**Kick-off: AC brushless servo motor, 89 mm flange**

Builders of packaging and indexing machines want a second source for the small axis motor that they bolt to gearboxes and belt drives. We make motor components on our own lines, so new tooling is welcome if 6,000 motors a year repay it. Factory cost should stay below €180.

**Performance.** 2.4 N m continuous at stall, 7.2 N m peak, 4,000 rpm and 0.92 kW rated. The customer's drive has a 320 V DC bus and gives 3.6 A continuous and 11 A peak. Rotor inertia must be at least 3 kg cm², to suit the loads that customers couple rigidly. Cogging stays below 0.06 N m for slow feeds. No holding brake.

**Mounting.** Square flange, 89 mm, with an 80 j6 pilot 3 mm high and four M6 screws on a 100 mm circle, driven from the motor's side. No part of the body below the connectors may be wider than the flange. Shaft end 19 j6 by 40 mm, with a 6 x 6 x 25 key and an M6 thread in its end.

**Room.** At most 190 mm behind the mounting face, mated plugs included, and 85 mm above the axis. Mass below 5 kg.

**Loads.** Belts pull with 450 N at the middle of the shaft end; bearings must last 30,000 hours of that at full speed. Fitting a coupling may push the shaft with 200 N.

**Connections.** Two M23 flange receptacles: eight pins for power, earth and a winding-temperature contact, and sixteen for feedback. The plugs reach 35 mm beyond the receptacles. The drive expects 2,500 lines, an index and commutation signals, and supplies 5 V at up to 300 mA.

**Environment.** IP54, 40 °C, any attitude, bolted to an aluminium machine plate at least 250 mm square.

# The design

**Torque inside an 89 mm square**

The flange fixes the width, so I start with what fits inside it. The usual frame is an aluminium tube shrunk over a round stack. With a 4 mm wall it leaves 81 mm for the sheets, and slots reaching 36.8 mm from the axis would then have only 3.7 mm of iron behind them. I let the stack be the frame instead: square sheets, 89 mm across, clamped between two housings. Four notches along the body let a key reach the flange screws. Even at the notches a little over 7 mm of yoke remains, and the tube's cost goes too.

The stack is 50.8 mm long with a 57 mm bore, so 2.4 N m needs a shear of 2.4 / (2 x π/4 x 0.057² x 0.0508) = 9 kPa at the bore. Rare-earth magnets can give that. Ferrite, with about a third of their remanence, would need nearly three times the stack, and the length limit rules that out. I choose four poles: 4,000 rpm is then 133 Hz, which suits ordinary 0.5 mm M400-50A sheet. Eight poles would double the frequency and the case for dearer, thinner sheet.

There are 18 slots with a two-layer winding, 28 turns of 0.67 mm wire a coil. I estimate 67 V peak per 1,000 rpm, or 267 V at full speed on the 320 V bus. With 31 turns it would be 296 V; at 0.92 kW the resistance alone would take 23 of the 24 V left, and the motor might need field weakening from the drive. Six coils in series have about 2.7 ohms hot, so 3.54 A costs 3 x 3.54² x 2.7, or about 102 W. I expect 2.5 N m for that, and 7.3 N m at 10.6 A.

That heat is the hard part. The body's four sides have about 0.062 m²; at 12 W/m²K they would need a rise of some 137 K to shed it alone. The machine plate must take a good share. Both winding heads are therefore potted in filled epoxy, and a switch on the rear head opens at 155 °C.

**A rotor with enough inertia and little cogging**

The rotor has a 49 mm core under 3 mm arc magnets. The core gives 2.1 kg cm², the magnets 0.9, the two brass balance plates 0.26 and the rest about 0.4, so 3.7 in all. A core 4 mm smaller would give about 2.7 and miss the target.

Eighteen slots and four poles cog every 10 degrees. A step of 5 degrees between two magnet rows would cancel that, but leave most of the sixth-harmonic ripple. A step of 15 degrees cancels both and costs about 3% of the torque. One sheet makes both rows: the tab in its bore stands half the step off a pole, and the rear pack is turned over.

At 4,000 rpm each 16.8 g magnet pulls outward with 0.0168 x 0.026 x 419² = 77 N. A 0.4 mm glass wrap carries this at about 5 MPa, where such bands hold hundreds, so the hot glue isn't alone. It brings the rotor to 55.8 mm and leaves a 0.6 mm running gap.

**Shaft and bearings**

The belt's 450 N acts 36 mm ahead of the front bearing's middle, and the bearings stand 108 mm apart. The front one carries 450 x 144 / 108 = 600 N, the rear one 150 N. A 6204, rated 12.7 kN, lasts (12,700 / 600)³ million turns, or about 39,500 hours at full speed. The slimmer 6004 would last about 16,000 and fails.

The front bearing fixes the shaft: its outer ring lies between a shoulder and a screwed keeper, its inner ring between a collar and a circlip. When a coupling is pushed on, the rotor then moves only by the circlip's 0.1 mm in its groove and the bearing's own play. The rear 6202 floats against a wave washer, because aluminium housings and steel shaft grow differently, by about 0.05 mm over 80 K.

A 20 x 40 x 7 mm shaft seal, its lip facing out, closes the housing ahead of the circlip. It needs 7.7 mm of free journal; with front housing and shaft 6 mm shorter there would be only 1.7 mm. Its track is 19.95 mm across, so that pressing the shaft through the bearing doesn't score it. The lip rubs there at π x 0.01995 x 66.7 = 4.2 m/s and would wear a groove in soft C45, so the track is induction hardened to at least 55 HRC and then ground. I reckon with 0.12 N on each of the lip's 63 mm and a friction of 0.4: that is 0.03 N m, or 13 W at full speed.

The C45 shaft sees about 21 MPa in bending beside the front bearing. Four times that, for the circlip's sharp groove, is still only a third of the 250 MPa or so that C45 bears in reversed bending. Its diameters follow from the bearings and from stiffness.

**Holding a stack of sheets true**

Loose sheets can't locate two bearings. I weld a steel plate on each end of the 94 sheets and machine both plates afterwards, true to the bore. Each carries an 83.99 mm spigot that enters an 84 H7 seat in its housing; at worst they stand 0.031 mm off centre. A dowel at each end sets the angle. The O-ring lies beyond the spigot in 1.15 mm, which squeezes its 1.5 mm cord by 23%.

Four M5 x 100 screws run from the flange face into the rear housing. At 2 kN each they hold 4 x 2,000 x 0.15 x 0.046 = 55 N m by friction, against 7.2. The plates' bare clamped faces also earth the stack.

**Castings**

Iron housings would add about 1.4 kg and break the mass limit, so all castings are aluminium. The two housings have solid ears, more than 10 mm thick, where screws and dowels go. Pressure die casting would leave pores there, so I pour them in gravity dies, in A356, with 1 mm of stock on machined faces. The cover and connector box have thin walls and suit pressure die casting in A380.

Sheets, end plates, balance plates and keeper are stamped; at 564,000 stator sheets a year a progressive die pays. Gasket and slot insulation are cut on steel-rule dies.

**Connectors and encoder**

The leads must drop behind the rear bearing wall, about 142 mm behind the flange. Receptacles facing rearward from there, with plugs, would end past 200 mm. I turn them toward the shaft end, so that their plugs lie above the stack. Side by side, 28 mm apart, they keep the box top at 76 mm; one above the other would pass 100.

A complete enclosed encoder would bring a second housing and bearings. The motor already has a closed room with a true shaft, so I buy an optical kit: 2,500 lines, 5 V, 250 mA. A flat on the shaft's stub clocks it, a shim sets its disc's gap, and slotted ears trim it by 5 degrees each way.

Each receptacle comes wired. Its plugs pass through the box, the gasket and two cored ways into the open encoder room, and are mated from behind. Nothing is joined inside the box.

**Assembly and service**

The front bearing and keeper go into the front housing, then the finished rotor, the circlip, the shaft seal (over a sleeve that covers keyway and shoulder), the wound stator and the rear housing. Next comes the wired box, while the encoder room is still empty, then encoder, plugs and cover. Encoder and plugs can be reached by removing four cover screws. The tie screws sit under the mounting face, so bearing work means taking the motor off the machine.

**Check**

- Flange, pilot, screws, shaft end, key and thread: met as drawn, with 89 mm square, 80 j6 x 3, four 7 mm holes on 100 mm, 19 j6 x 40, 6 x 6 x 25 and M6. The pilot's 0.019 mm band is close to what our lathe holds, so every pilot is gauged.
- Width below the connectors: 89 mm as drawn, but not yet sure. The stack is as wide as the flange, whose sides stay as cast, so the castings need width limits that keep the flange the widest. The rating plate sits close to the stack, where the casting's draft makes room for its film; 30 mm further back it would stand about 0.1 mm beyond the flange. Length: met, 175.4 mm of 190, plugs pointing forward. Height: met, 76 mm of 85.
- Mass: about 4.4 kg estimated; to be weighed.
- Torque, current, 0.92 kW and 4,000 rpm: to be tested. At top speed the back EMF leaves 53 V for the winding's resistance and inductance. At 0.92 kW, with the shaft seal's drag, the resistance takes 3.15 x 2.7 x √6 = 21 V. At peak torque it would take 70 V, so peak torque won't be available there. The winding draws 3.5 A, or 10.6 A at peak, within 4% of the drive's limits, so the inductance and the hot motor's torque per ampere must be measured with the shaft seal in place before rated torque at top speed is sure.
- Continuous torque at 40 °C: to be tested on the plate, at standstill with one phase at its crest of 5 A, where it makes 68 W, twice its even share. This is the tightest point, and the encoder room may reach about 105 °C. The encoder's order names no temperature yet; it must be rated for that.
- Inertia: met by calculation, 3.7 kg cm² against 3. Cogging: 0.04 N m estimated; to be tested.
- Bearing life: to be tested. Fatigue allows about 39,500 hours under the belt load, but the bearings are greased for life, and the motor's heat may end the grease sooner. I therefore order both with a high-temperature polyurea grease. Its life, worked out at the bearings' measured temperature, must reach 30,000 hours.
- 200 N push: met; it presses on the circlip's groove with 200 / (π x 19.5 x 0.5) = 7 MPa and puts 67 N on each of the keeper's three M3 screws. C45 yields only above 300 MPa, and such a screw holds over 2 kN.
- Receptacles: met, with eight and sixteen pins. Encoder signals and supply: met, 250 mA of 300.
- IP54: to be tested. With the shaft up, liquid can stand in the recess round it, and without the shaft seal only the bearing's own seal would hold it back. The seal's friction, which adds heat and costs torque, is estimated at 0.03 N m and has to be measured.
- No brake: met; the shaft turns freely without power.
- €180: not costed, nor is it shown that 6,000 motors a year repay the tooling; pieces, work and tooling must be summed. The stack as frame, the single rotor sheet and the kit encoder serve it.

**Open points**

- Needed before release: the tests above, the cost, the castings' width limits, the encoder's temperature rating, and the grease's life worked out from the bearings' measured temperature.

design.py (build123d, millimetres) builds the pieces and their assembly, and ends with product, the parts list, where each made piece names the folder of its shop programs. Its other words: bodies: what moves as one, the first standing still; joins: how the copies of a body hold; joints: a tree, each at 0 in the pose drawn; flexible: thin and springy; cables: drawn only; order: each copy with the way it comes from, and how far; show: about six seconds of the product at work; in_place: wound, tied or threaded where it sits; yearly: how many are made in a year; spec: the ratings, loads, sizes and flows of such a product; drives: what moves each axis; tolerances: datums, sizes and fits that matter, by piece. Part 1 of 2:

FILE: design.py
"""Brushless AC servo motor, 89 mm flange: four poles, 2.4 N m, 4,000 rpm, incremental encoder."""

import functools
import math

from build123d import *


# The motor's own axes: z along the shaft, 0 at the flange face and negative toward the cover; y toward the connector box.

# ---- Frame
FRAME = 89
FLAT = 59  # width of each side between the notches
NOTCH_R = 6
EDGE_R = 1.2
FRONT_L = 41.5
STACK_L = 50.8
REAR_L = 69.1
COVER_L = 14
STACK_END = -FRONT_L - STACK_L
REAR_END = STACK_END - REAR_L
EAR_ACROSS, EAR_OUT = 24, 39  # every lengthwise screw and dowel stands in an ear beside a notch
TIE_SPOTS = [(i * EAR_OUT, j * EAR_ACROSS) for i in (1, -1) for j in (1, -1)]
COVER_SPOTS = [(i * EAR_ACROSS, j * EAR_OUT) for i in (1, -1) for j in (1, -1)]
DOWEL_SPOT = COVER_SPOTS[0]  # one dowel clocks each housing on the stack
DOWEL_D, DOWEL_L, DOWEL_DEEP, DOWEL_LEAD_IN = 4, 10, 6, 0.3  # ISO 2338, driven home
TIE_D, TIE_L, TIE_HOLE = 5, 100, 5.5  # tightened to 2 N m, 2 kN each
TIE_POCKET_D, TIE_POCKET_DEEP = 9, 5.5
ROOM_D = 80  # bored: the winding heads' rooms and the cover's register
FRONT_ROOM_DEEP, REAR_ROOM_DEEP = 15.5, 21
SEAL_CORD = 1.5  # O-rings 78 x 1.5, stretched 2% on the potted heads and the cover's spigot so that they stay there
SEAL_SEAT_D, SEAL_SEAT_DEEP = 84, 1.15  # squeezes the cord by 23%
STACK_SPIGOT_D, STACK_SPIGOT_H = 83.99, 1.7  # js7: centres each housing by its O-ring seat (84 H7)
STACK_SPIGOT_LEAD_IN, STACK_LEAD_IN = 0.3, 0.2  # on the spigot and on its seat
STACK_SEAT_DEEP = STACK_SPIGOT_H + SEAL_SEAT_DEEP

# ---- Die casting and machining
STOCK = 0.5  # on the machined faces of cover and box, which are pressure die cast
POUR_STOCK = 1  # on those of the housings, whose solid ears call for gravity die casting
BODY_DRAFT = 0.6  # on the housings' sides
WALL_DRAFT = 1
CORE_DRAFT = 2
CAST_R = 2
RIB_T, ROOT_R = 3, 1.5
LEAD_IN = 0.5
DRILL_POINT = 140
TAPS = {2.5: 0.45, 3: 0.5, 4: 0.7, 5: 0.8, 6: 1.0}  # thread: pitch

# ---- Front housing: IEC 60072 flange FF100
FLANGE_T = 6.5
FLANGE_CLIP = 4.5
PILOT_D, PILOT_H = 80, 3  # 80 j6
BOLT_CIRCLE, BOLT_HOLE = 100, 7
FLANGE_BLEND = 1.5  # into the notches, clear of the bolts' heads
RECESS_D, RECESS_DEEP, RECESS_EYE = 40, 10.3, 38  # the shaft seal's seat (40 H8); the seal stays 0.3 behind the flange face, clear of a hub on the shaft's shoulder
SHAFT_SEAL_W = 7
FRONT_FLOOR = 9  # leaves the seal 7.7 of journal ahead of the circlip
FRONT_BEARING = (20, 28.6, 29.2, 47, 14)  # 6204: bore, inner ring, gap, outside, width
FRONT_BEARING_END = -FRONT_FLOOR - FRONT_BEARING[4]
KEEPER_NIP = 0.2  # the outer ring stands proud of the hub, 0.08 at its least width, so the keeper clamps it
FRONT_HUB_END = FRONT_BEARING_END + KEEPER_NIP
FRONT_HUB_D = 54
KEEPER_D, KEEPER_BORE, KEEPER_T = 66, 41, 1.52
KEEPER_CIRCLE, KEEPER_HOLE, KEEPER_BOSS_D = 56, 3.4, 8
KEEPER_THREAD = (3, 8, 10)  # size, tapped depth, drilled depth
KEEPER_ANGLES = (90, 210, 330)
RIB_ANGLES = (30, 90, 150, 210, 270, 330)
FRONT_RIB_H = 10

# ---- Rear housing, measured back from the stack
WALL_AT, WALL_T = 39, 4  # the bearing wall
REAR_BEARING = (15, 21.4, 22, 35, 11)  # 6202
REAR_HUB_D, REAR_HUB_AT = 42, 25
REAR_RIB_H, REAR_RIB_TURN = 8, 10  # turned clear of the stator's sockets
WAVE_D, WAVE_BORE, WAVE_T, WAVE_H = 34.6, 29, 0.4, 1.7  # 3 high when free, 60 N as fitted
REAR_BEARING_END = STACK_END - WALL_AT + WAVE_H
ENCODER_PAD_D, ENCODER_AT, ENCODER_PILOT_D = 64, 44.5, 26
ENCODER_CIRCLE, ENCODER_THREAD = 56, 3
REGISTER_DEEP = 4
TIE_THREAD = (5, 15, 17.5)
COVER_THREAD = (4, 8.5, 10.5)
BOX_THREAD = (3, 6, 7.5)
PAD_TOP = 45.5
POWER_WAY, SIGNAL_WAY = (10.5, 50, 17, 9), (-10.5, 50, 18, 9)  # across, back, width, length: the box's plugs drop through into the encoder room
WAY_DEEP = 13.5
WINDOW_PLAY, WINDOW_DRAFT = 1, 3  # round each of the stator's sockets, in the bearing wall
EARTH_ANGLE, EARTH_HEADING, EARTH_THREAD = 57, 130, 4  # the lug lies on the encoder pad's bare face and points to the power way

# ---- Cover
COVER_WALL = 2.5
COVER_EDGE_R = 0.5
DISH_D, DISH_FLOOR_D, DISH_DEEP = 74, 71, 1.2
SPIGOT_D, SPIGOT_BORE, SPIGOT_H = 79.92, 76, 3  # 0.08 of play in the register
SINK_D, SINK_DEEP, COVER_HOLE = 8.6, 0.7, 4.5  # for DIN 7991 M4
COVER_SCREW_L = 20
POCKET_WALL, POCKET_INNER_D, POCKET_FROM, POCKET_DEEP = 2, 85, 14.5, 11
FILM_T = 0.2
LABEL_R, LABEL_CENTRE, LABEL_FOOT, LABEL_CORNER = 25.5, 8.5, 14, 2
PLATE_W, PLATE_H, PLATE_AT = 50, 28, 18  # rating plate on the far side, where the draft keeps its film within the flange's width

# ---- Connector box
BOX_TOP = 76  # above the shaft
BOX_AT = -112.5  # its front face
BOX_W, BOX_L = 57, 38
GASKET_T, GASKET_PLAY = 1, 0.3
GASKET_LIP = 0.5  # keeps the leads off the metal
FOOT_H, FOOT_X, FOOT_L = 0.8, 22, 7  # a foot under each screw stops the gasket at 20% squeeze and earths the box
BOX_FOOT = PAD_TOP + FOOT_H
BOX_H = BOX_TOP - BOX_FOOT
BOX_BASE_T, BOX_R, BOX_EDGE_R = 2, 2.5, 0.8
BOX_WALL, BOX_FACE_T, BOX_ROOM_DRAFT = 2.5, 3.3, 1.5
BOX_NOSE_W, BOX_NOSE_L = 46, 6.5  # the base is narrower under the connector plate
BOX_SCREW_X, BOX_SCREW_Y = (25.7, 24.7), (10, 34.5)  # front and rear pair; they differ, so the box fits one way round only
BOX_HOLE, BOX_SLOT = 3.4, 6.4
BOX_SPOTS = [(i * x, y) for i in (1, -1) for x, y in zip(BOX_SCREW_X, BOX_SCREW_Y)]
BOX_ROOM_W, BOX_BAY_W, BOX_BAY_L = 40, 51, 13
BOX_RIB_W, BOX_RIB_L = 5, 6.4  # two ribs keep the inner flange screws' holes blind
LEDGE_W, LEDGE_L = 37, 1
SOCKET_X, SOCKET_UP = 14, 63  # from the shaft
SOCKET_HOLE, SOCKET_HOLE_DEEP, SOCKET_LEAD_IN = 20, 5, 0.3
FUNNEL_DEEP = 3.5  # behind each bore, opens wall and rib to the whole insert
SOCKET_THREAD = (2.5, 4.5, 5.2)

# ---- M23 x 1 flange receptacles
SOCKET_FLANGE, SOCKET_FLANGE_T, SOCKET_FLANGE_R = 25, 2.2, 2.5
SOCKET_PITCH, SOCKET_SCREW_HOLE = 19.8, 2.7
SOCKET_SEAL_SEAT = (23.8, 1.15)  # squeezes the O-ring under the flange by 23%
SOCKET_D, SOCKET_L, SOCKET_MOUTH = 23, 26, 20.5
SOCKET_NECK_D, SOCKET_NECK_AT, SOCKET_RING_AT, SOCKET_RING_CORD = 22, 8, 13.5, 1.5
SOCKET_TAIL, INSERT_D, INSERT_L = 3, 16, 16
PIN_SUNK, PIN_TIP, PIN_CHANNEL = 4, 23, 0.3  # crimp contacts, latched in from behind: only insulated wire leaves the insert
POWER_PINS = {"1": (3.6, -2.4, 2), "2": (0, 1, 2), "3": (-3.6, -2.4, 2), "4": (0, -5, 2),
              "A": (-4.6, 2.4, 1), "B": (-2, 5, 1), "C": (2, 5, 1), "D": (4.6, 2.4, 1)}  # across, up, diameter
SIGNAL_PINS = [(place.position.X, place.position.Y, 1) for radius, count in ((5.4, 11), (2.4, 5)) for place in PolarLocations(radius, count)]

# ---- Stator: 18 slots, two-layer lap winding
SHEET_T = 0.5
# A steel plate is welded on each end of the sheets. Both plates are then machined true to the bore and to the stack's length (+-0.05),
# and stay bare there: the tie screws press them on the housings' bare faces, which earths the stack.
END_PLATE_T = 1.5
IRON_L, IRON_SHEETS = STACK_L - 2 * END_PLATE_T, 94  # a sheet more or less, as the strip runs, brings them to +-0.25
GROOVE_R, GROOVE_DEEP = 2, 0.7  # along the top of the stack; it shows which way a sheet lies
SLOTS = 18
SLOT_ANGLE = 360 / SLOTS
BORE_D = 57
TOOTH_W = 4.4
SLOT_MOUTH, SLOT_TOP, SLOT_FLOOR, SLOT_TOP_R, SLOT_R = 2.2, 29.6, 36.8, 0.3, 1  # the yoke is 7.4 at its necks and carries 1.7 T
STACK_DOWEL_HOLE = 4.2
# Liner, separator and wedge are each folded to a U: radius of its back, radius of its legs' tips, distance from the teeth, outer fold radius.
LINER_T, CUFF = 0.25, 2.5
LINER = (SLOT_FLOOR, SLOT_TOP + SLOT_TOP_R, 0, SLOT_R)
SEPARATOR = (33.4, 35.4, LINER_T, 0.75)  # caps the lower coil side
WEDGE = (SLOT_TOP, 32.2, LINER_T, 0.75)  # laps the liner by 2.3
# Coils 1 to 9, and again 10 to 18, belong to U, -V, W, W, -U, V, V, -W, U; the six of a phase lie in series, the phases in star.
# 28 turns of 0.67 mm wire a coil give 67 V peak at 1,000 rpm and, hot, 2.5 N m at 3.54 A (102 W in the copper) and 7.3 N m at 10.6 A.
PHASES = "UVWWUVVWU" * 2
COIL_SPAN = 4  # slots
NOSE_ANGLE = COIL_SPAN * SLOT_ANGLE / 2
LAYERS = ((29.9, 33.3), (33.75, 36.5))  # radii of a coil's two sides
HEAD_START, HEAD_RISE, HEAD_T, HEAD_HALF = 2.7, 14, 3.9, 4.4  # clear of the sheets, mm a radian, thickness, half a side in degrees
NOSE_W, NOSE_FROM, NOSE_TO = 4, 11.6, 14.8
PAPER_R, PAPER_TO, PAPER_ARC = 33.45, 14, (8, 36)  # phase paper: radius between the layers, height, a flap's span in degrees from its slot
POT_D, POT_BORE, FRONT_POT_L, REAR_POT_L = 79.6, 57.4, 14.7, 20
NOSE_BACK = NOSE_TO - END_PLATE_T  # the rear noses, behind the stack's face
LINKS_R, LINKS_W, LINKS_T = 33.5, 6, 1.5
SWITCH_D, SWITCH_T = 8, 3.6
CAP_T, CAP_SKIRT = 0.5, 1  # the switch's insulating cap

# ---- The stator's two sockets, potted into the rear head, and their plugs
PHASE_PORT, SWITCH_PORT = (310, 3), (250, 2)  # angle, contacts; the switch lies under its socket, on the noses of two phases
PORT_R, PORT_AT, PORT_L, PORT_WALL = 31, 28, 18, 1
PORT_PITCH, PORT_PIN_D, PORT_PIN_L = 4.2, 1.1, 7
MATE_T, MATE_RIM, MATE_L, MATE_IN, MATE_KEY = 5, 0.6, 19, 9, 1.5  # the plug: thickness, rim, length, depth in the socket, clipped corner
TOWER_WALL, TOWER_TO = 2, 32  # resin that carries a socket
PHASE_LEADS_AT, SWITCH_LEADS_AT = NOSE_BACK + LINKS_T, NOSE_BACK + CAP_T + SWITCH_T
MATE_AT = PORT_AT + PORT_L - MATE_IN

# ---- Rotor: four poles
POLES = 4
SHEETS = 100  # in two welded packs; a sheet more or less, as the strip runs, brings each to half the stack's length +-0.25
CORE_D, CORE_BORE = 49, 24
# The step between the rows cancels the slots' cogging and the sixth harmonic: 0.04 N m of cogging is left, and 2% of ripple at 2.4 N m.
MAGNET_T, MAGNET_ARC, MAGNET_ROWS, SKEW = 3, 66, 2, 15
MAGNET_L = 25  # +-0.05: shorter than its pack, it drops in between the balance plate and the other pack's nibs and is set against these
NIB_W, NIB_H = 9.8, 1  # locates the magnets
TAB_W, TAB_H, TAB_R = 4, 1.5, 0.3  # in the bore, half the step off a north pole: the rear pack is turned over, and that makes the step
STACKING_CIRCLE, STACKING_HOLE = 35, 4
WRAP_T = 0.4  # leaves a running gap of 0.6
BALANCE_D, BALANCE_T = 54, 1.9

# ---- Shaft
END_D, END_L = 19, 40  # IEC 60072 shaft end, 19 j6 x 40
END_FIT = (-0.004, 0.009)  # j6
JOURNAL_OVER = 0.005  # the journals are pressed into the bearings' bores
FRONT_JOURNAL_D, REAR_JOURNAL_D = FRONT_BEARING[0] + JOURNAL_OVER, REAR_BEARING[0] + JOURNAL_OVER
FRONT_FIT, REAR_FIT = (-0.003, 0.006), (-0.004, 0.004)  # on those sizes: 20 k5 and 15 k5
SEAL_TRACK_D = 19.95  # induction hardened to at least 55 HRC, then ground without twist; it passes the bearing's bore untouched
END_THREAD, END_CENTRE_D = (6, 17, 20), 9
KEY_W, KEY_L, KEY_DEEP, KEY_AT = 6, 25, 3.5, 20  # DIN 6885 A
KEYWAY_W = 5.97  # 6 P9
CLIP_GROOVE_D, CLIP_GROOVE_W, CLIP_T = 19, 1.3, 1.2  # DIN 471
CLIP_LUG, CLIP_BACK, CLIP_EYE, CLIP_GAP = 4, 2.6, 2, 3.6
COLLAR_D, COLLAR_END = 27, -FRONT_L + BALANCE_T
SEAT_D, SEAT_END = 24.06, -96  # knurled, 0.06 over the core's bore
TAB_WAY_W, TAB_WAY_DEEP, TAB_WAY_END = 4.1, 1.7, COLLAR_END - 0.1  # clocks the packs, in line with the key
NECK_D = 20
JOURNAL_END = -131
RELIEF_W, RELIEF_DEEP = 2, 0.3  # for the grinding wheel
STUB_D, STUB_IN = 10, 8.5  # enters the encoder's hub
STUB_FLAT, STUB_FLAT_L = 4, 9  # clocks the commutation tracks to the magnets within 2 degrees, and holds the hub against its screw
SHIM = (8, 4.1, 0.5)  # DIN 988; 0 to 1 thick as measured, it takes up the +-0.35 of stack, housings, bearing and shaft and sets the disc's gap
SHAFT_END = STACK_END - ENCODER_AT - STUB_IN + SHIM[2]
STUB_THREAD, STUB_CENTRE_D = (4, 10, 12.5), 5.5

# ---- Encoder, 2,500 lines with commutation tracks
ENCODER_D, ENCODER_H, ENCODER_WALL = 46, 11, 2
ENCODER_EAR_W, ENCODER_EAR_T, ENCODER_SWING = 14, 2.5, 10
HUB_D, HUB_H, HUB_PLAY = 16, 10.5, 0.02
DISC_D, DISC_AT, DISC_T = 38, 6.5, 1
OPTICS = (8, 6, 16)  # width, length, radius
BOARD_T, BOARD_HOLE = 1.6, 12
PLUG_W, PLUG_L, PLUG_H, PLUG_AT, PLUG_CATCH = 15, 8, 4, 12, 0.4
PAIRS, PAIR_PITCH = 7, 2
ENCODER_WASHER = (7, 3.2, 0.5)  # ISO 7089

# ---- Leads and earth lug
PHASE_D, SWITCH_LEAD_D, PAIR_D = 1.7, 1.4, 1.3
LOOM_AT, LOOM_PITCH = 63, 2  # where the plugs' leads run round the encoder
LUG_D, LUG_HOLE, LUG_T, LUG_REACH, LUG_BARREL_D, LUG_BARREL_L = 8, 4.3, 0.75, 6.2, 3.3, 4.8
LOCK_WASHER = (7.6, 4.1, 0.9)  # DIN 127 B, pressed flat

BOTTOM = (Align.CENTER, Align.CENTER, Align.MIN)
TOP = (Align.CENTER, Align.CENTER, Align.MAX)


def slope(degrees):
    return math.tan(math.radians(degrees))


def polar(radius, degrees):
    return radius * math.cos(math.radians(degrees)), radius * math.sin(math.radians(degrees))


def section(points, rounds=(), radius=CAST_R):
    """A half section (radius, z) to revolve about z; the corners whose numbers are in rounds are filleted."""
    with BuildSketch(Plane.XZ) as half:
        Polygon(*points, align=None)
        if rounds:
            fillet([v for v in half.vertices() if any(math.dist((v.X, v.Y), points[k]) < 1e-6 for k in rounds)], radius)
    return half.sketch


def drilled(d, deep):
    """A blind hole down from z = 0, with the drill's point."""
    with BuildPart() as hole:
        revolve(section([(0, 0), (d / 2, 0), (d / 2, -deep), (0, -deep - d / 2 / slope(DRILL_POINT / 2))]), Axis.Z)
    return hole.part


def tapped(size, threaded, deep):
    with BuildPart() as hole:
        add(drilled(size - TAPS[size], deep))
        Cylinder(size / 2, threaded, align=TOP)
    return hole.part


def dowel_hole():
    with BuildPart() as hole:
        add(drilled(DOWEL_D - 0.2, DOWEL_DEEP + 1))
        Cylinder(DOWEL_D / 2, DOWEL_DEEP, align=TOP)
        Cone(DOWEL_D / 2, DOWEL_D / 2 + DOWEL_LEAD_IN, DOWEL_LEAD_IN, align=TOP)
    return hole.part


def frame_outline():
    """The square with four rounded notches that housings, stack and cover share."""
    with BuildSketch() as outline:
        Rectangle(FRAME, FLAT)
        Rectangle(FLAT, FRAME)
        fillet([v for v in outline.vertices() if max(abs(v.X), abs(v.Y)) < FLAT / 2 + 1], NOTCH_R)
        fillet([v for v in outline.vertices() if max(abs(v.X), abs(v.Y)) > FRAME / 2 - 1 and min(abs(v.X), abs(v.Y)) > 1], EDGE_R)
    return outline.sketch


def cast_spigot(d, high, stock):
    """A spigot on z = 0 with its stock, draft and root radius."""
    top, root = d / 2 + stock, d / 2 + stock + high * slope(3)
    with BuildPart() as spigot:
        revolve(section([(0, 0), (root + 1, 0), (root + 1, stock), (root, stock), (top, high + stock), (0, high + stock)], rounds=(3,), radius=0.8), Axis.Z)
    return spigot.part


def ribs(inner, outer, high):
    """Radial ribs standing on z = 0."""
    with BuildPart() as star:
        with BuildSketch():
            with Locations(*[Rot(0, 0, a) * Pos((inner + outer) / 2, 0) for a in RIB_ANGLES]):
                Rectangle(outer - inner, RIB_T + 2 * high * slope(CORE_DRAFT))
        extrude(amount=high, taper=CORE_DRAFT)
        fillet(star.edges().group_by(Axis.Z)[-1].filter_by(lambda e: e.length > 2 * RIB_T), RIB_T / 3)
    return star.part


# ======== Castings

def flange_blend():
    """The fillet from the flange's back into one notch; it starts just inside both."""
    sunk = 0.1
    wall = FLAT / 2 - (FLANGE_T + POUR_STOCK) * slope(BODY_DRAFT) - sunk
    with BuildPart() as notch:
        with BuildSketch(Plane.XY.offset(sunk - FLANGE_T)):
            with Locations((wall, wall)):
                RectangleRounded(FLAT, FLAT, FLAT / 2 + NOTCH_R - wall, align=(Align.MIN, Align.MIN))
        extrude(amount=-FLANGE_T)
        fillet(notch.edges().group_by(Axis.Z)[-1], FLANGE_BLEND)
    with BuildPart() as blend:
        with Locations((wall - 1, wall - 1, 1 - FLANGE_T)):
            side = FRAME / 2 - EDGE_R - wall + 1 - 2 * sunk
            Box(side, side, 1 + FLANGE_BLEND, align=(Align.MIN, Align.MIN, Align.MAX))
        add(notch.part, mode=Mode.SUBTRACT)
        split(bisect_by=Plane((FRAME / 2, FLAT / 2 + NOTCH_R, 0), z_dir=(-1, -1, 0)))
    return blend.part


def front_casting():
    mouth, floor, hub_end = -FRONT_L - POUR_STOCK, -FRONT_FLOOR, FRONT_BEARING_END - POUR_STOCK
    lean, room = slope(CORE_DRAFT), ROOM_D / 2 - POUR_STOCK
    hub, seat, recess = FRONT_HUB_D / 2, FRONT_BEARING[3] / 2 - POUR_STOCK, RECESS_EYE / 2 - POUR_STOCK
    with BuildPart() as casting:
        with BuildSketch(Plane.YX.offset(-POUR_STOCK)):
            add(frame_outline())
        extrude(amount=POUR_STOCK - mouth, taper=BODY_DRAFT)
        with BuildSketch(Plane.YX.offset(-POUR_STOCK)) as flange:
            Rectangle(FRAME, FRAME)
            chamfer(flange.vertices(), FLANGE_CLIP)
            fillet(flange.vertices(), CAST_R)
        extrude(amount=FLANGE_T + POUR_STOCK, taper=BODY_DRAFT)
        with PolarLocations(0, 4):
            add(flange_blend())
        add(cast_spigot(PILOT_D, PILOT_H, POUR_STOCK))
        # Room for the winding head, round the bearing hub
        revolve(section([(0, mouth), (room, mouth), (room - (floor - mouth) * lean, floor),
                         (hub + (floor - hub_end) * lean, floor), (hub, hub_end), (0, hub_end)], rounds=(2, 3)), Axis.Z, mode=Mode.SUBTRACT)
        with Locations(*[(*polar(KEEPER_CIRCLE / 2, a), hub_end) for a in KEEPER_ANGLES]):
            Cone(KEEPER_BOSS_D / 2, KEEPER_BOSS_D / 2 + (floor + 1 - hub_end) * lean, floor + 1 - hub_end, align=BOTTOM)
        fillet([e for e in casting.edges(Select.NEW) if e.center().Z > hub_end + 1], ROOT_R)
        with Locations(Pos(0, 0, floor + 1) * Rot(180, 0, 0)):
            add(ribs(hub - 1, room + 2, FRONT_RIB_H + 1))
        fillet(casting.edges(Select.NEW), ROOT_R)
        # Cored bearing seat and recess
        step, nose = floor - POUR_STOCK, PILOT_H + POUR_STOCK
        revolve(section([(0, hub_end), (seat, hub_end), (seat - (step - hub_end) * lean, step),
                         (recess - (nose - step) * lean, step), (recess, nose), (0, nose)], rounds=(2,), radius=1), Axis.Z, mode=Mode.SUBTRACT)
    return casting.part


def stack_seat(face, inward):
    """The half section of a housing's seat for the stack's spigot and O-ring, from the winding room out to the face."""
    ring, floor = SEAL_SEAT_D / 2, face + inward * STACK_SEAT_DEEP
    return [(ROOM_D / 2, floor), (ring, floor), (ring, face + inward * STACK_LEAD_IN), (ring + STACK_LEAD_IN, face)]


def make_front_housing():
    seat, recess, eye, pilot = FRONT_BEARING[3] / 2, RECESS_D / 2, RECESS_EYE / 2, PILOT_D / 2
    with BuildPart() as housing:
        add(front_casting())
        # Flange face, pilot and recess
        revolve(section([(0, -FRONT_FLOOR), (eye, -FRONT_FLOOR), (eye, PILOT_H - RECESS_DEEP), (recess, PILOT_H - RECESS_DEEP),
                         (recess, PILOT_H - LEAD_IN), (recess + LEAD_IN, PILOT_H),
                         (pilot - LEAD_IN, PILOT_H), (pilot, PILOT_H - LEAD_IN), (pilot, 0), (FRAME, 0), (FRAME, 2 * PILOT_H), (0, 2 * PILOT_H)]),
                Axis.Z, mode=Mode.SUBTRACT)
        # Stack face and seat, winding room, hub face and bearing seat (47 H7)
        revolve(section([(0, -FRONT_FLOOR), (seat, -FRONT_FLOOR), (seat, FRONT_HUB_END + LEAD_IN), (seat + LEAD_IN, FRONT_HUB_END),
                         (KEEPER_D / 2 + 1, FRONT_HUB_END), (KEEPER_D / 2 + 1, FRONT_ROOM_DEEP - FRONT_L), (ROOM_D / 2, FRONT_ROOM_DEEP - FRONT_L),
                         *stack_seat(-FRONT_L, 1), (FRAME, -FRONT_L), (FRAME, -FRONT_L - 2), (0, -FRONT_L - 2)]), Axis.Z, mode=Mode.SUBTRACT)
        with PolarLocations(BOLT_CIRCLE / 2, 4, 45):
            CounterSinkHole(BOLT_HOLE / 2, BOLT_HOLE / 2 + LEAD_IN, FLANGE_T + 1, 90)
        with Locations(*TIE_SPOTS):
            CounterBoreHole(TIE_HOLE / 2, TIE_POCKET_D / 2, TIE_POCKET_DEEP)
        with Locations(Pos(*DOWEL_SPOT, -FRONT_L) * Rot(180, 0, 0)):
            add(dowel_hole(), mode=Mode.SUBTRACT)
        with Locations(*[Pos(*polar(KEEPER_CIRCLE / 2, a), FRONT_HUB_END) * Rot(180, 0, 0) for a in KEEPER_ANGLES]):
            add(tapped(*KEEPER_THREAD), mode=Mode.SUBTRACT)
    return housing.part


def box_footprint():
    """The outline of the box's base and of the pad under it; y runs back from the front face."""
    with BuildSketch() as foot:
        Rectangle(BOX_NOSE_W, BOX_L, align=(Align.CENTER, Align.MIN))
        with Locations((0, BOX_NOSE_L)):
            Rectangle(BOX_W, BOX_L - BOX_NOSE_L, align=(Align.CENTER, Align.MIN))
        fillet(foot.vertices(), CAST_R)
    return foot.sketch


def on_pad(up):
    """The plane of the box's base on the rear housing, so far above the shaft."""
    return Plane((0, up, BOX_AT - STACK_END), x_dir=(1, 0, 0), z_dir=(0, 1, 0))


def lead_ways():
    """The two cored holes from the box into the encoder room."""
    with BuildPart() as ways:
        with BuildSketch(Plane((0, PAD_TOP + POUR_STOCK, 0), x_dir=(1, 0, 0), z_dir=(0, -1, 0))):
            for across, back, width, length in (POWER_WAY, SIGNAL_WAY):
                with Locations((across, -back)):
                    RectangleRounded(width, length, CAST_R)
        extrude(amount=WAY_DEEP, taper=3)
    return ways.part


def on_port(port, back):
    """The axis of one of the stator's sockets, so far behind the stack's face: z runs toward the cover, y outward."""
    return Pos(*polar(PORT_R, port[0]), -back) * Rot(0, 0, port[0] - 90) * Rot(0, 180, 0)


def port_size(port, margin=0.0):
    """Width and thickness of a plug, and so much more all round."""
    return port[1] * PORT_PITCH + 2 * (MATE_RIM + margin), MATE_T + 2 * margin


def port_windows():
    """The two cored holes through which the stator's sockets reach into the encoder room."""
    with BuildPart() as windows:
        for port in (PHASE_PORT, SWITCH_PORT):
            with BuildSketch(on_port(port, ENCODER_AT + POUR_STOCK)):
                RectangleRounded(*port_size(port, PORT_WALL + WINDOW_PLAY), CAST_R)
            extrude(amount=WALL_AT - CAST_R - ENCODER_AT - POUR_STOCK, taper=-WINDOW_DRAFT)
    return windows.part


def rear_casting(ways=True):
    """z = 0 is the face on the stack."""
    tail, lean = -REAR_L - POUR_STOCK, slope(CORE_DRAFT)
    hub, hub_end, seat = REAR_HUB_D / 2, POUR_STOCK - REAR_HUB_AT, REAR_BEARING[3] / 2 - POUR_STOCK
    back, pad, room, eye = -WALL_AT - WALL_T, -ENCODER_AT - POUR_STOCK, ROOM_D / 2 - POUR_STOCK, ENCODER_PILOT_D / 2 - POUR_STOCK
    with BuildPart() as casting:
        with BuildSketch(Plane.XY.offset(tail)):
            add(frame_outline())
        extrude(amount=POUR_STOCK - tail, taper=BODY_DRAFT)
        with BuildSketch(on_pad(PAD_TOP + POUR_STOCK)):
            add(box_footprint())
        extrude(amount=-3.5)
        # Room for the winding head and its leads, round the bearing hub
        revolve(section([(0, POUR_STOCK), (room, POUR_STOCK), (room - (WALL_AT + POUR_STOCK) * lean, -WALL_AT),
                         (hub + (WALL_AT + hub_end) * lean, -WALL_AT), (hub, hub_end), (0, hub_end)], rounds=(2, 3)), Axis.Z, mode=Mode.SUBTRACT)
        with Locations(Pos(0, 0, -WALL_AT - 1) * Rot(0, 0, REAR_RIB_TURN)):
            add(ribs(hub - 1, room + 2, REAR_RIB_H + 1))
        fillet(casting.edges(Select.NEW), ROOT_R)
        # Room for the encoder, with its pad
        revolve(section([(0, tail), (room, tail), (room - (back - tail) * lean, back),
                         (ENCODER_PAD_D / 2 + 1, back), (ENCODER_PAD_D / 2, pad), (0, pad)], rounds=(2, 3), radius=1.5), Axis.Z, mode=Mode.SUBTRACT)
        # Cored bearing seat and shaft passage
        step = POUR_STOCK - WALL_AT
        revolve(section([(0, hub_end), (seat, hub_end), (seat - (hub_end - step) * lean, step),
                         (eye - (step - pad) * lean, step), (eye, pad), (0, pad)], rounds=(2,), radius=1), Axis.Z, mode=Mode.SUBTRACT)
        add(port_windows(), mode=Mode.SUBTRACT)
        if ways:
            add(lead_ways(), mode=Mode.SUBTRACT)
    return casting.part


def make_rear_housing():
    seat, eye, room, ring = REAR_BEARING[3] / 2, ENCODER_PILOT_D / 2, ROOM_D / 2, SEAL_SEAT_D / 2
    with BuildPart() as housing:
        add(rear_casting())
        # Stack face and seat, winding room, hub face and bearing seat (35 H7, in which the bearing floats)
        revolve(section([(0, -WALL_AT), (seat, -WALL_AT), (seat, -REAR_HUB_AT - LEAD_IN), (seat + LEAD_IN, -REAR_HUB_AT),
                         (REAR_HUB_D / 2 + 1, -REAR_HUB_AT), (REAR_HUB_D / 2 + 1, -REAR_ROOM_DEEP), (room, -REAR_ROOM_DEEP),
                         *stack_seat(0, -1), (FRAME, 0), (FRAME, 2), (0, 2)]), Axis.Z, mode=Mode.SUBTRACT)
        # Cover face, O-ring seat, register, encoder pad and its pilot bore
        revolve(section([(0, -WALL_AT), (eye, -WALL_AT), (eye, LEAD_IN - ENCODER_AT), (eye + LEAD_IN, -ENCODER_AT),
                         (ENCODER_PAD_D / 2 + 1, -ENCODER_AT), (ENCODER_PAD_D / 2 + 1, REGISTER_DEEP - REAR_L), (room, REGISTER_DEEP - REAR_L),
                         (room, SEAL_SEAT_DEEP - REAR_L), (ring, SEAL_SEAT_DEEP - REAR_L), (ring, -REAR_L),
                         (FRAME, -REAR_L), (FRAME, -REAR_L - 2), (0, -REAR_L - 2)]), Axis.Z, mode=Mode.SUBTRACT)
        with BuildSketch(on_pad(PAD_TOP)):
            Rectangle(FRAME, 2 * FRAME)
        extrude(amount=2, mode=Mode.SUBTRACT)
        with Locations(*TIE_SPOTS):
            add(tapped(*TIE_THREAD), mode=Mode.SUBTRACT)
        with Locations(DOWEL_SPOT):
            add(dowel_hole(), mode=Mode.SUBTRACT)
        with Locations(*[Pos(x, y, -REAR_L) * Rot(180, 0, 0) for x, y in COVER_SPOTS]):
            add(tapped(*COVER_THREAD), mode=Mode.SUBTRACT)
        with Locations(*[(i * ENCODER_CIRCLE / 2, 0, -WALL_AT) for i in (1, -1)]):
            Cylinder(ENCODER_THREAD / 2, ENCODER_AT - WALL_AT, align=TOP, mode=Mode.SUBTRACT)  # M3, through
        with Locations(*[on_pad(PAD_TOP).location * Pos(spot) for spot in BOX_SPOTS]):
            add(tapped(*BOX_THREAD), mode=Mode.SUBTRACT)
        with Locations((*polar(ENCODER_CIRCLE / 2, EARTH_ANGLE), -WALL_AT)):
            Cylinder(EARTH_THREAD / 2, ENCODER_AT - WALL_AT, align=TOP, mode=Mode.SUBTRACT)  # M4, through
    return housing.part


def cover_casting():
    """z = 0 is the face on the rear housing."""
    lean, nose = slope(3), SPIGOT_H + STOCK
    roof, sink, neck = DISH_DEEP + COVER_WALL - COVER_L, SINK_DEEP - COVER_L, COVER_HOLE / 2 + 0.4
    with BuildPart() as casting:
        with BuildSketch(Plane.YX.offset(-STOCK)):
            add(frame_outline())
        extrude(amount=COVER_L + STOCK, taper=WALL_DRAFT)
        fillet(casting.faces().sort_by(Axis.Z)[0].edges(), COVER_EDGE_R)
        add(cast_spigot(SPIGOT_D, SPIGOT_H, STOCK))
        revolve(section([(0, nose), (SPIGOT_BORE / 2, nose), (SPIGOT_BORE / 2 - (nose - roof) * lean, roof), (0, roof)], rounds=(2,)), Axis.Z, mode=Mode.SUBTRACT)
        revolve(section([(0, -COVER_L), (DISH_D / 2, -COVER_L), (DISH_FLOOR_D / 2, DISH_DEEP - COVER_L), (0, DISH_DEEP - COVER_L)], rounds=(2,)), Axis.Z, mode=Mode.SUBTRACT)
        # Cast countersinks for the four screws
        for spot in COVER_SPOTS:
            revolve(Pos(spot) * section([(0, -COVER_L), (SINK_D / 2 + SINK_DEEP * lean, -COVER_L), (SINK_D / 2, sink), (neck, sink + SINK_D / 2 - neck),
                                         (COVER_HOLE / 2, STOCK), (0, STOCK)]), Axis(spot, (0, 0, 1)), mode=Mode.SUBTRACT)
        # Pockets in the ears, outside the O-ring's land
        with BuildSketch(Plane.YX.offset(-STOCK)) as pockets:
            Rectangle(FRAME - 2 * POCKET_WALL, 2 * EAR_ACROSS - SINK_D)  # short of the screws' bosses
            Rectangle(FLAT - 2 * POCKET_WALL, FRAME - 2 * POCKET_WALL)
            Circle(POCKET_INNER_D / 2, mode=Mode.SUBTRACT)
            Rectangle(FRAME, 2 * POCKET_FROM, mode=Mode.SUBTRACT)
            Rectangle(2 * POCKET_FROM, FRAME, mode=Mode.SUBTRACT)
            fillet(pockets.vertices(), 0.8)
        extrude(amount=POCKET_DEEP, taper=CORE_DRAFT, mode=Mode.SUBTRACT)
    return casting.part


def make_rear_cover():
    spigot = SPIGOT_D / 2
    with BuildPart() as cover:
        add(cover_casting())
        revolve(section([(0, SPIGOT_H), (spigot - LEAD_IN, SPIGOT_H), (spigot, SPIGOT_H - LEAD_IN), (spigot, 0),
                         (FRAME, 0), (FRAME, 2 * SPIGOT_H), (0, 2 * SPIGOT_H)]), Axis.Z, mode=Mode.SUBTRACT)
    return cover.part


def box_room():
    """The hollow, with a bay between the screws on each side."""
    length = BOX_L - BOX_FACE_T - BOX_WALL - STOCK
    with BuildPart() as room:
        for middle, size in ((BOX_FACE_T + length / 2, (BOX_ROOM_W, length)), (sum(BOX_SCREW_Y) / 2, (BOX_BAY_W, BOX_BAY_L))):
            with BuildSketch(Plane.XY.offset(-STOCK)):
                with Locations((0, middle)):
                    RectangleRounded(*size, CAST_R)
            extrude(amount=BOX_H + STOCK - BOX_WALL, taper=BOX_ROOM_DRAFT)
        fillet(room.faces().sort_by(Axis.Z)[-1].edges(), 1)
        with BuildSketch(Plane.XY.offset(-STOCK)):
            with GridLocations(2 * SOCKET_X - SOCKET_PITCH, 0, 2, 1):
                RectangleRounded(BOX_RIB_W, 2 * BOX_RIB_L, ROOT_R)
        extrude(amount=BOX_H, taper=-BOX_ROOM_DRAFT, mode=Mode.SUBTRACT)
    return room.part


def box_feet(stock=0.0):
    with BuildSketch() as feet:
        with Locations(*[(side * BOX_W / 2, y) for side in (1, -1) for y in BOX_SCREW_Y]):
            Rectangle(BOX_W - 2 * (FOOT_X - stock), FOOT_L + 2 * stock)
    return feet.sketch


def box_casting():
    """z = 0 is the face on the gasket, y = 0 the face that carries the receptacles."""
    nose, rise = 2 * STOCK, BOX_H - BOX_BASE_T  # the nose holds the front face's stock and draft
    slot = BOX_SLOT + 2 * rise * slope(WALL_DRAFT)
    with BuildPart() as casting:
        with BuildSketch(Plane.XY.offset(BOX_BASE_T)):
            with Locations((0, -nose)):
                Rectangle(BOX_W, BOX_L + nose, align=(Align.CENTER, Align.MIN))
        extrude(amount=rise, taper=WALL_DRAFT)
        fillet(casting.faces().sort_by(Axis.Z)[-1].edges().sort_by(Axis.Y)[1:], BOX_R)
        # Slots for the front screws, open corners for the rear ones
        with BuildSketch(Plane((0, 0, BOX_H), x_dir=(-1, 0, 0), z_dir=(0, 0, -1))):
            for side in (1, -1):
                with Locations((side * (BOX_SCREW_X[0] + slot / 2), BOX_SCREW_Y[0])):
                    SlotCenterToCenter(slot, slot)
                with Locations((side * (BOX_SCREW_X[1] + slot / 2), BOX_SCREW_Y[1] + slot / 2)):
                    RectangleRounded(2 * slot, 2 * slot, slot / 2)
        extrude(amount=rise, taper=WALL_DRAFT, mode=Mode.SUBTRACT)
        fillet([e for e in casting.edges(Select.NEW) if e.center().Z > BOX_BASE_T + 1], BOX_EDGE_R)
        with BuildSketch(Plane.XY.offset(-STOCK)):
            add(box_footprint())
            with Locations((0, BOX_L)):
                RectangleRounded(LEDGE_W, 2 * LEDGE_L, LEDGE_L / 2)  # the gate's land
        extrude(amount=BOX_BASE_T + STOCK)
        with BuildSketch(Plane.XY.offset(-STOCK)):
            add(box_feet(STOCK))
            add(box_footprint(), mode=Mode.INTERSECT)
        extrude(amount=-FOOT_H)
        add(box_room(), mode=Mode.SUBTRACT)
    return casting.part


def on_box_face(side):
    """The seat of a receptacle, z outward: 1 is the power side, -1 the feedback side."""
    return Pos(side * SOCKET_X, 0, SOCKET_UP - BOX_FOOT) * Rot(90, 0, 0)


def make_connector_box():
    with BuildPart() as box:
        add(box_casting())
        split(bisect_by=Plane.XY.offset(-FOOT_H), keep=Keep.TOP)
        with BuildSketch():
            Rectangle(FRAME, FRAME)
            add(box_feet(), mode=Mode.SUBTRACT)
        extrude(amount=-FOOT_H, mode=Mode.SUBTRACT)
        split(bisect_by=Plane.XZ, keep=Keep.BOTTOM)
        with Locations(*[(x, y, BOX_BASE_T) for x, y in BOX_SPOTS]):
            Cylinder(BOX_HOLE / 2, BOX_BASE_T + FOOT_H, align=TOP, mode=Mode.SUBTRACT)
        with Locations(on_box_face(1), on_box_face(-1)):
            Cylinder(SOCKET_HOLE / 2, SOCKET_HOLE_DEEP, align=TOP, mode=Mode.SUBTRACT)
            Cone(SOCKET_HOLE / 2, SOCKET_HOLE / 2 + SOCKET_LEAD_IN, SOCKET_LEAD_IN, align=TOP, mode=Mode.SUBTRACT)
            with Locations((0, 0, -SOCKET_HOLE_DEEP)):
                Cone(INSERT_D / 2 - FUNNEL_DEEP, INSERT_D / 2, FUNNEL_DEEP, align=TOP, mode=Mode.SUBTRACT)
            with GridLocations(SOCKET_PITCH, SOCKET_PITCH, 2, 2):
                add(tapped(*SOCKET_THREAD), mode=Mode.SUBTRACT)
    return box.part


# ======== Cut from sheet

def pad_spot(across, back):
    """A place on the rear housing, in the coordinates of box and gasket."""
    return across, back + BOX_AT - STACK_END


def make_box_gasket():
    """As cut, before the box squeezes it."""
    with BuildPart() as gasket:
        with BuildSketch() as sheet:
            Rectangle(2 * (FOOT_X - GASKET_PLAY), BOX_L, align=(Align.CENTER, Align.MIN))
            with Locations((0, sum(BOX_SCREW_Y) / 2)):
                Rectangle(BOX_W, BOX_SCREW_Y[1] - BOX_SCREW_Y[0] - FOOT_L - 2 * GASKET_PLAY)
            fillet([v for v in sheet.vertices() if abs(v.X) > 1], 1)
            for across, back, width, length in (POWER_WAY, SIGNAL_WAY):
                with Locations(pad_spot(across, back)):
                    RectangleRounded(width - 2 * GASKET_LIP, length - 2 * GASKET_LIP, CAST_R - GASKET_LIP, mode=Mode.SUBTRACT)
        extrude(amount=GASKET_T)
    return gasket.part


def make_warning_label():
    with BuildPart() as label:
        with BuildSketch() as arch:
            with Locations((0, LABEL_CENTRE)):
                Circle(LABEL_R)
            split(bisect_by=Plane.XZ.offset(-LABEL_FOOT), keep=Keep.BOTTOM)
            fillet(arch.vertices().group_by(Axis.Y)[0], LABEL_CORNER)
        extrude(amount=FILM_T)
    return label.part


def make_rating_plate():
    with BuildPart() as plate:
        with BuildSketch():
            RectangleRounded(PLATE_W, PLATE_H, LABEL_CORNER)
        extrude(amount=FILM_T)
    return plate.part


def make_bearing_keeper():
    with BuildPart() as keeper:
        with BuildSketch():
            Circle(KEEPER_D / 2)
            Circle(KEEPER_BORE / 2, mode=Mode.SUBTRACT)
            with Locations(*[polar(KEEPER_CIRCLE / 2, a) for a in KEEPER_ANGLES]):
                Circle(KEEPER_HOLE / 2, mode=Mode.SUBTRACT)
        extrude(amount=KEEPER_T)
    return keeper.part


# ======== Stator

def slot_half(reach, inset=0.0):
    """Half the width of the slot that lies along x, between parallel teeth."""
    return reach * slope(SLOT_ANGLE / 2) - (TOOTH_W / 2 + inset) / math.cos(math.radians(SLOT_ANGLE / 2))


def slot_outline(near, far, inset=0.0, near_r=0.0, far_r=0.0):
    """The slot between two radii, so far inside the teeth, with the corners at either end rounded."""
    with BuildSketch() as slot:
        Polygon(*[(reach, side * slot_half(reach, inset)) for reach, side in ((near, -1), (far, -1), (far, 1), (near, 1))], align=None)
        for reach, radius in ((near, near_r), (far, far_r)):
            if radius:
                fillet([v for v in slot.vertices() if abs(v.X - reach) < 1e-6], radius)
    return slot.sketch


def stack_outline():
    """The rim and the holes that sheets and end plates share."""
    with BuildSketch() as outline:
        add(frame_outline())
        with Locations((0, FRAME / 2 + GROOVE_R - GROOVE_DEEP)):
            Circle(GROOVE_R, mode=Mode.SUBTRACT)
        with Locations(*TIE_SPOTS):
            Circle(TIE_HOLE / 2, mode=Mode.SUBTRACT)
        with Locations(DOWEL_SPOT):
            Circle(STACK_DOWEL_HOLE / 2, mode=Mode.SUBTRACT)
    return outline.sketch


def make_stator_lamination():
    with BuildPart() as sheet:
        with BuildSketch():
            add(stack_outline())
            Circle(BORE_D / 2, mode=Mode.SUBTRACT)
            with PolarLocations(0, SLOTS):
                add(slot_outline(SLOT_TOP, SLOT_FLOOR, 0, SLOT_TOP_R, SLOT_R), mode=Mode.SUBTRACT)
            with PolarLocations(SLOT_TOP, SLOTS):
                Rectangle(4, SLOT_MOUTH, mode=Mode.SUBTRACT)
        extrude(amount=SHEET_T)
    return sheet.part


def make_stack_end_plate():
    """z = 0 lies on the sheets. It has a dowel hole in both upper ears, so that it serves either end."""
    with BuildPart() as plate:
        with BuildSketch():
            add(stack_outline())
            with Locations((-DOWEL_SPOT[0], DOWEL_SPOT[1])):
                Circle(STACK_DOWEL_HOLE / 2, mode=Mode.SUBTRACT)
        extrude(amount=END_PLATE_T)
        Cylinder(STACK_SPIGOT_D / 2, END_PLATE_T + STACK_SPIGOT_H, align=BOTTOM)
        chamfer(plate.edges().group_by(Axis.Z)[-1], STACK_SPIGOT_LEAD_IN)
        Hole(POT_D / 2)
    return plate.part


def slot_film(back, tip, inset, radius):
    """A strip folded to a U in the slot along x; z = 0 is the middle of the stack."""
    with BuildPart() as film:
        with BuildSketch():
            if back < tip:
                add(slot_outline(back, tip, inset, near_r=radius))
                add(slot_outline(back + LINER_T, tip, inset + LINER_T, near_r=radius - LINER_T), mode=Mode.SUBTRACT)
            else:
                add(slot_outline(tip, back, inset, far_r=radius))
                add(slot_outline(tip, back - LINER_T, inset + LINER_T, far_r=radius - LINER_T), mode=Mode.SUBTRACT)
        extrude(amount=IRON_L / 2 + CUFF, both=True)
    return film.part


def make_slot_liner():
    return slot_film(*LINER)


def make_slot_separator():
    return slot_film(*SEPARATOR)


def make_slot_wedge():
    return slot_film(*WEDGE)


def head_band(layer, radii, arc, lift, thick):
    """A band that climbs round from the slot along x toward the nose, between two radii and two angles, so far above the underside of that layer's wires."""
    middle, climb = (NOSE_ANGLE - 2 - HEAD_HALF) / 2, HEAD_RISE / layer[1]
    foot = layer[1] * math.sin(math.radians(HEAD_HALF - middle))  # where the wires leave the slot
    with BuildPart() as band:
        with BuildSketch(Plane.XZ.rotated((0, 0, arc[0]))):
            with Locations((radii[0], 0)):
                Rectangle(radii[1] - radii[0], STACK_L, align=(Align.MIN, Align.MIN))
        revolve(axis=Axis.Z, revolution_arc=arc[1] - arc[0])
        with BuildSketch(Plane.YZ.rotated((0, 0, middle))):
            Polygon(*[(t, IRON_L / 2 + HEAD_START + (t - foot) * climb + lift + up) for t, up in ((-15, 0), (15, 0), (15, thick), (-15, thick))], align=None)
        extrude(amount=2 * layer[1], mode=Mode.INTERSECT)
    return band.part


def head_radii(layer):
    return layer[0] + 0.15, layer[1] - 0.05


def coil_side(layer):
    """One side of a coil: a bar in the slot along x, and a band at each end."""
    with BuildPart() as side:
        add(head_band(layer, head_radii(layer), (-HEAD_HALF, NOSE_ANGLE - 2), 0, HEAD_T))
        mirror(about=Plane.XY)
        with BuildSketch():
            add(slot_outline(*layer, 2 * LINER_T + 0.05, 0.6, 0.6))
        extrude(amount=IRON_L / 2 + HEAD_START + HEAD_T / 3, both=True)
    return side.part


def coil_nose():
    inner, outer = LAYERS[0][0] + 0.05, LAYERS[1][1] + 0.2
    with BuildPart() as nose:
        with Locations(Rot(0, 0, NOSE_ANGLE) * Pos((inner + outer) / 2, 0, IRON_L / 2 + NOSE_FROM)):
            Box(outer - inner, NOSE_W, NOSE_TO - NOSE_FROM, align=BOTTOM)
    return nose.part


@functools.cache
def make_coil():
    """A lap coil from the top of the slot along x to the bottom of the fourth slot on; its turns are drawn as one bundle"""
    with BuildPart() as coil:
        add(coil_side(LAYERS[1]))
        mirror(about=Plane.XZ.rotated((0, 0, NOSE_ANGLE)), mode=Mode.REPLACE)
        add(coil_side(LAYERS[0]))
        add(coil_nose())
        mirror(coil_nose(), about=Plane.XY)
    return coil.part


@functools.cache
def phase_paper(end):
    """In one winding head: a band between the layers, starting at the separators' ends, and a flap on each side of it wherever neighbouring coils differ in phase.
    end is 1 at the front and -1 at the rear. The strips are drawn as one piece"""
    middle = PAPER_R + LINER_T / 2
    inner = head_band(LAYERS[0], (head_radii(LAYERS[0])[0], middle), PAPER_ARC, -LINER_T, LINER_T)
    outer = head_band(LAYERS[1], (middle, head_radii(LAYERS[1])[1]), PAPER_ARC, -LINER_T, LINER_T).mirror(Plane.XZ.rotated((0, 0, NOSE_ANGLE + SLOT_ANGLE / 2)))
    with BuildPart() as paper:
        with Locations((0, 0, IRON_L / 2 + CUFF)):
            add(ring(2 * (PAPER_R + LINER_T), 2 * PAPER_R, PAPER_TO - CUFF))
        with PolarLocations(0, SLOTS):
            add(coil_nose(), mode=Mode.SUBTRACT)
        with Locations(*[Rot(0, 0, k * SLOT_ANGLE) for k in range(SLOTS) if PHASES[k] != PHASES[(k + 1) % SLOTS]]):
            add(inner)
            add(outer)
        if end < 0:
            mirror(about=Plane.XY, mode=Mode.REPLACE)
    return paper.part


def make_front_phase_paper():
    return phase_paper(1)


def make_rear_phase_paper():
    return phase_paper(-1)


def make_coil_links():
    """The 15 sleeved links from coil to coil and the star point, laced on the rear noses and clear of the thermal switch; they are drawn as one band"""
    with BuildPart() as links:
        with BuildSketch(Plane.XZ.rotated((0, 0, SWITCH_PORT[0] + SLOT_ANGLE / 2))):
            with Locations((LINKS_R, -LINKS_T / 2)):
                Rectangle(LINKS_W, LINKS_T)
        revolve(axis=Axis.Z, revolution_arc=360 - SLOT_ANGLE)
    return links.part


def make_thermal_switch():
    with BuildPart() as switch:
        Cylinder(SWITCH_D / 2, SWITCH_T, align=TOP)
    return switch.part


def make_switch_cap():
    """z = 0 lies on the coils."""
    with BuildPart() as cap:
        Cylinder(SWITCH_D / 2 + CAP_T, CAP_T + SWITCH_T + CAP_SKIRT, align=TOP)
        with Locations((0, 0, -CAP_T)):
            Cylinder(SWITCH_D / 2, SWITCH_T + CAP_SKIRT, align=TOP, mode=Mode.SUBTRACT)
    return cap.part


def potting(length, end):
    """The resin round one winding head, in the stack's coordinates; end is 1 at the front and -1 at the rear."""
    iron, seal, nose = IRON_L / 2, STACK_L / 2 + STACK_SEAT_DEEP, STACK_L / 2 + length
    with BuildPart() as resin:
        revolve(section([(POT_BORE / 2, end * iron), (POT_D / 2, end * iron), (POT_D / 2, end * seal), (POT_D / 2 - (nose - seal) * slope(CORE_DRAFT), end * nose),
                         (POT_BORE / 2, end * nose)], rounds=(3, 4), radius=0.5), Axis.Z)
        with BuildSketch():
            with PolarLocations(0, SLOTS):
                add(slot_outline(SLOT_TOP, SLOT_FLOOR, 0, SLOT_TOP_R, SLOT_R))
        extrude(amount=end * (iron + CUFF), mode=Mode.SUBTRACT)
        with PolarLocations(0, SLOTS):
            add(make_coil(), mode=Mode.SUBTRACT)
        add(phase_paper(end), mode=Mode.SUBTRACT)
    return resin.part

def make_front_potting():
    with BuildPart() as resin:
        add(potting(FRONT_POT_L, 1))
    return resin.part


def make_rear_potting():
    face, switch = Pos(0, 0, -STACK_L / 2), polar(LINKS_R, SWITCH_PORT[0])
    with BuildPart() as resin:
        add(potting(REAR_POT_L, -1))
        for port, lead, buried in ((PHASE_PORT, PHASE_D, PHASE_LEADS_AT), (SWITCH_PORT, SWITCH_LEAD_D, SWITCH_LEADS_AT)):
            # A tower for each socket, with its leads inside
            with BuildSketch(face * on_port(port, REAR_POT_L - 1)):
                RectangleRounded(*port_size(port, PORT_WALL + TOWER_WALL), TOWER_WALL + PORT_WALL)
            extrude(amount=TOWER_TO - REAR_POT_L + 1, taper=WINDOW_DRAFT)
            with Locations(face * on_port(port, PORT_AT)):
                Box(*port_size(port, PORT_WALL), PORT_L, align=BOTTOM, mode=Mode.SUBTRACT)
                with GridLocations(PORT_PITCH, 0, port[1], 1):
                    Cylinder(lead / 2, PORT_AT - buried, align=TOP, mode=Mode.SUBTRACT)
        with Locations(face * Pos(0, 0, -NOSE_BACK)):
            add(make_coil_links(), mode=Mode.SUBTRACT)
            with Locations(switch):
                add(make_switch_cap(), mode=Mode.SUBTRACT)
            with Locations((*switch, -CAP_T)):
                add(make_thermal_switch(), mode=Mode.SUBTRACT)
    return resin.part


def port_plug(port, play=0.0):
    """z = 0 is its nose. A clipped corner keys it, and a ramped catch on each side holds it."""
    width, thick = port_size(port, play)
    with BuildPart() as plug:
        with BuildSketch() as outline:
            Rectangle(width, thick)
            chamfer(outline.vertices().group_by(Axis.Y)[-1].sort_by(Axis.X)[-1], MATE_KEY)
        extrude(amount=MATE_L)
        with BuildSketch(Plane.XZ):
            Polygon((width / 2, 3), (width / 2 + PLUG_CATCH, 5), (width / 2, 5 + PLUG_CATCH), align=None)
            mirror(about=Plane.YZ)
        extrude(amount=MATE_T / 2 - MATE_KEY, both=True)
        with GridLocations(PORT_PITCH, 0, port[1], 1):
            Cylinder(PORT_PIN_D / 2, PORT_PIN_L, align=BOTTOM, mode=Mode.SUBTRACT)
    return plug.part


def port_socket(port):
    """z = 0 is its foot. Shroud and pins are drawn as one"""
    with BuildPart() as socket:
        Box(*port_size(port, PORT_WALL), PORT_L, align=BOTTOM)
        chamfer(socket.edges().group_by(Axis.Z)[-1], PORT_WALL / 3)
        with Locations((0, 0, PORT_L - MATE_IN)):
            add(port_plug(port, 0.05), mode=Mode.SUBTRACT)
        with BuildSketch(Plane.XY.offset(PORT_L)):
            Rectangle(*port_size(port, LEAD_IN))
        extrude(amount=-LEAD_IN, taper=40, mode=Mode.SUBTRACT)
    return socket.part


def make_phase_socket():
    return port_socket(PHASE_PORT)


def make_phase_plug():
    return port_plug(PHASE_PORT)


def make_switch_socket():
    return port_socket(SWITCH_PORT)


def make_switch_plug():
    return port_plug(SWITCH_PORT)


# ======== Rotor

def shaft_outline():
    """The turned profile (radius, z), from the tip to the encoder's end."""
    end, track, front, rear = END_D / 2, SEAL_TRACK_D / 2, FRONT_JOURNAL_D / 2, REAR_JOURNAL_D / 2
    groove, shoulder = CLIP_GROOVE_W - FRONT_FLOOR, REAR_BEARING_END + REAR_BEARING[4]
    return [
        (end - 1, END_L), (end, END_L - 1), (end, 0), (track - 0.2, 0), (track, -0.2),
        (track, groove), (CLIP_GROOVE_D / 2, groove), (CLIP_GROOVE_D / 2, -FRONT_FLOOR), (front, -FRONT_FLOOR),
        (front, FRONT_BEARING_END + RELIEF_W), (front - RELIEF_DEEP, FRONT_BEARING_END + RELIEF_W), (front - RELIEF_DEEP, FRONT_BEARING_END),
        (COLLAR_D / 2 - LEAD_IN, FRONT_BEARING_END), (COLLAR_D / 2, FRONT_BEARING_END - LEAD_IN), (COLLAR_D / 2, COLLAR_END),
        (SEAT_D / 2, COLLAR_END), (SEAT_D / 2, SEAT_END + 1), (SEAT_D / 2 - LEAD_IN, SEAT_END), (NECK_D / 2, SEAT_END),
        (NECK_D / 2, shoulder), (rear - RELIEF_DEEP, shoulder), (rear - RELIEF_DEEP, shoulder - RELIEF_W), (rear, shoulder - RELIEF_W),
        (rear, JOURNAL_END + LEAD_IN), (rear - LEAD_IN, JOURNAL_END), (STUB_D / 2, JOURNAL_END),
        (STUB_D / 2, SHAFT_END + LEAD_IN), (STUB_D / 2 - LEAD_IN, SHAFT_END)]


def make_shaft():
    """z = 0 is the shoulder, level with the flange face."""
    with BuildPart() as shaft:
        revolve(section([(0, END_L), *shaft_outline(), (0, SHAFT_END)]), Axis.Z)
        for place, thread, centre in ((Pos(0, 0, END_L), END_THREAD, END_CENTRE_D), (Pos(0, 0, SHAFT_END) * Rot(180, 0, 0), STUB_THREAD, STUB_CENTRE_D)):
            with Locations(place):
                add(tapped(*thread), mode=Mode.SUBTRACT)
                Cone(0, centre / 2, centre / 2 / slope(30), align=TOP, mode=Mode.SUBTRACT)  # 60 degree centre
        with BuildSketch(Plane.ZX.offset(END_D / 2)):
            with Locations((KEY_AT, 0)):
                SlotOverall(KEY_L, KEYWAY_W)
        extrude(amount=-KEY_DEEP, mode=Mode.SUBTRACT)
        with BuildSketch(Plane.ZX.offset(CORE_BORE / 2 - TAB_WAY_DEEP)):
            with Locations((TAB_WAY_END, 0)):
                SlotOverall(TAB_WAY_END - SEAT_END + TAB_WAY_W, TAB_WAY_W, align=(Align.MAX, Align.CENTER))
        extrude(amount=2 * TAB_WAY_DEEP, mode=Mode.SUBTRACT)
        with Locations((0, STUB_FLAT, SHAFT_END)):
            Box(STUB_D, STUB_D, STUB_FLAT_L, align=(Align.CENTER, Align.MIN, Align.MIN), mode=Mode.SUBTRACT)
    return shaft.part


def rotor_bore():
    with BuildSketch() as bore:
        Circle(CORE_BORE / 2)
        with Locations((0, CORE_BORE / 2)):
            RectangleRounded(TAB_W, 2 * TAB_H, TAB_R, mode=Mode.SUBTRACT)
        fillet([v for v in bore.vertices() if v.Y > CORE_BORE / 2 - TAB_H / 2], TAB_R)
    return bore.sketch


def make_rotor_lamination():
    with BuildPart() as sheet:
        with BuildSketch():
            Circle(CORE_D / 2)
            with PolarLocations(CORE_D / 2, POLES, 180 / POLES + SKEW / 2):
                RectangleRounded(2 * NIB_H, NIB_W, NIB_H / 2)
            add(rotor_bore(), mode=Mode.SUBTRACT)
            with PolarLocations(STACKING_CIRCLE / 2, POLES, SKEW / 2):
                Circle(STACKING_HOLE / 2, mode=Mode.SUBTRACT)
        extrude(amount=SHEET_T)
    return sheet.part


def make_balance_plate():
    with BuildPart() as plate:
        with BuildSketch():
            Circle(BALANCE_D / 2)
            Circle(CORE_BORE / 2, mode=Mode.SUBTRACT)
        extrude(amount=BALANCE_T)
    return plate.part


def make_magnet():
    with BuildPart() as magnet:
        with BuildSketch(Plane.XZ.rotated((0, 0, -MAGNET_ARC / 2))):
            with Locations((CORE_D / 2, 0)):
                Rectangle(MAGNET_T, MAGNET_L, align=(Align.MIN, Align.MIN))
        revolve(axis=Axis.Z, revolution_arc=MAGNET_ARC)
    return magnet.part


def ring(outside, bore, length):
    with BuildPart() as tube:
        Cylinder(outside / 2, length, align=BOTTOM)
        Cylinder(bore / 2, length, align=BOTTOM, mode=Mode.SUBTRACT)
    return tube.part


def make_rotor_wrap():
    return ring(CORE_D + 2 * (MAGNET_T + WRAP_T), CORE_D + 2 * MAGNET_T, STACK_L)
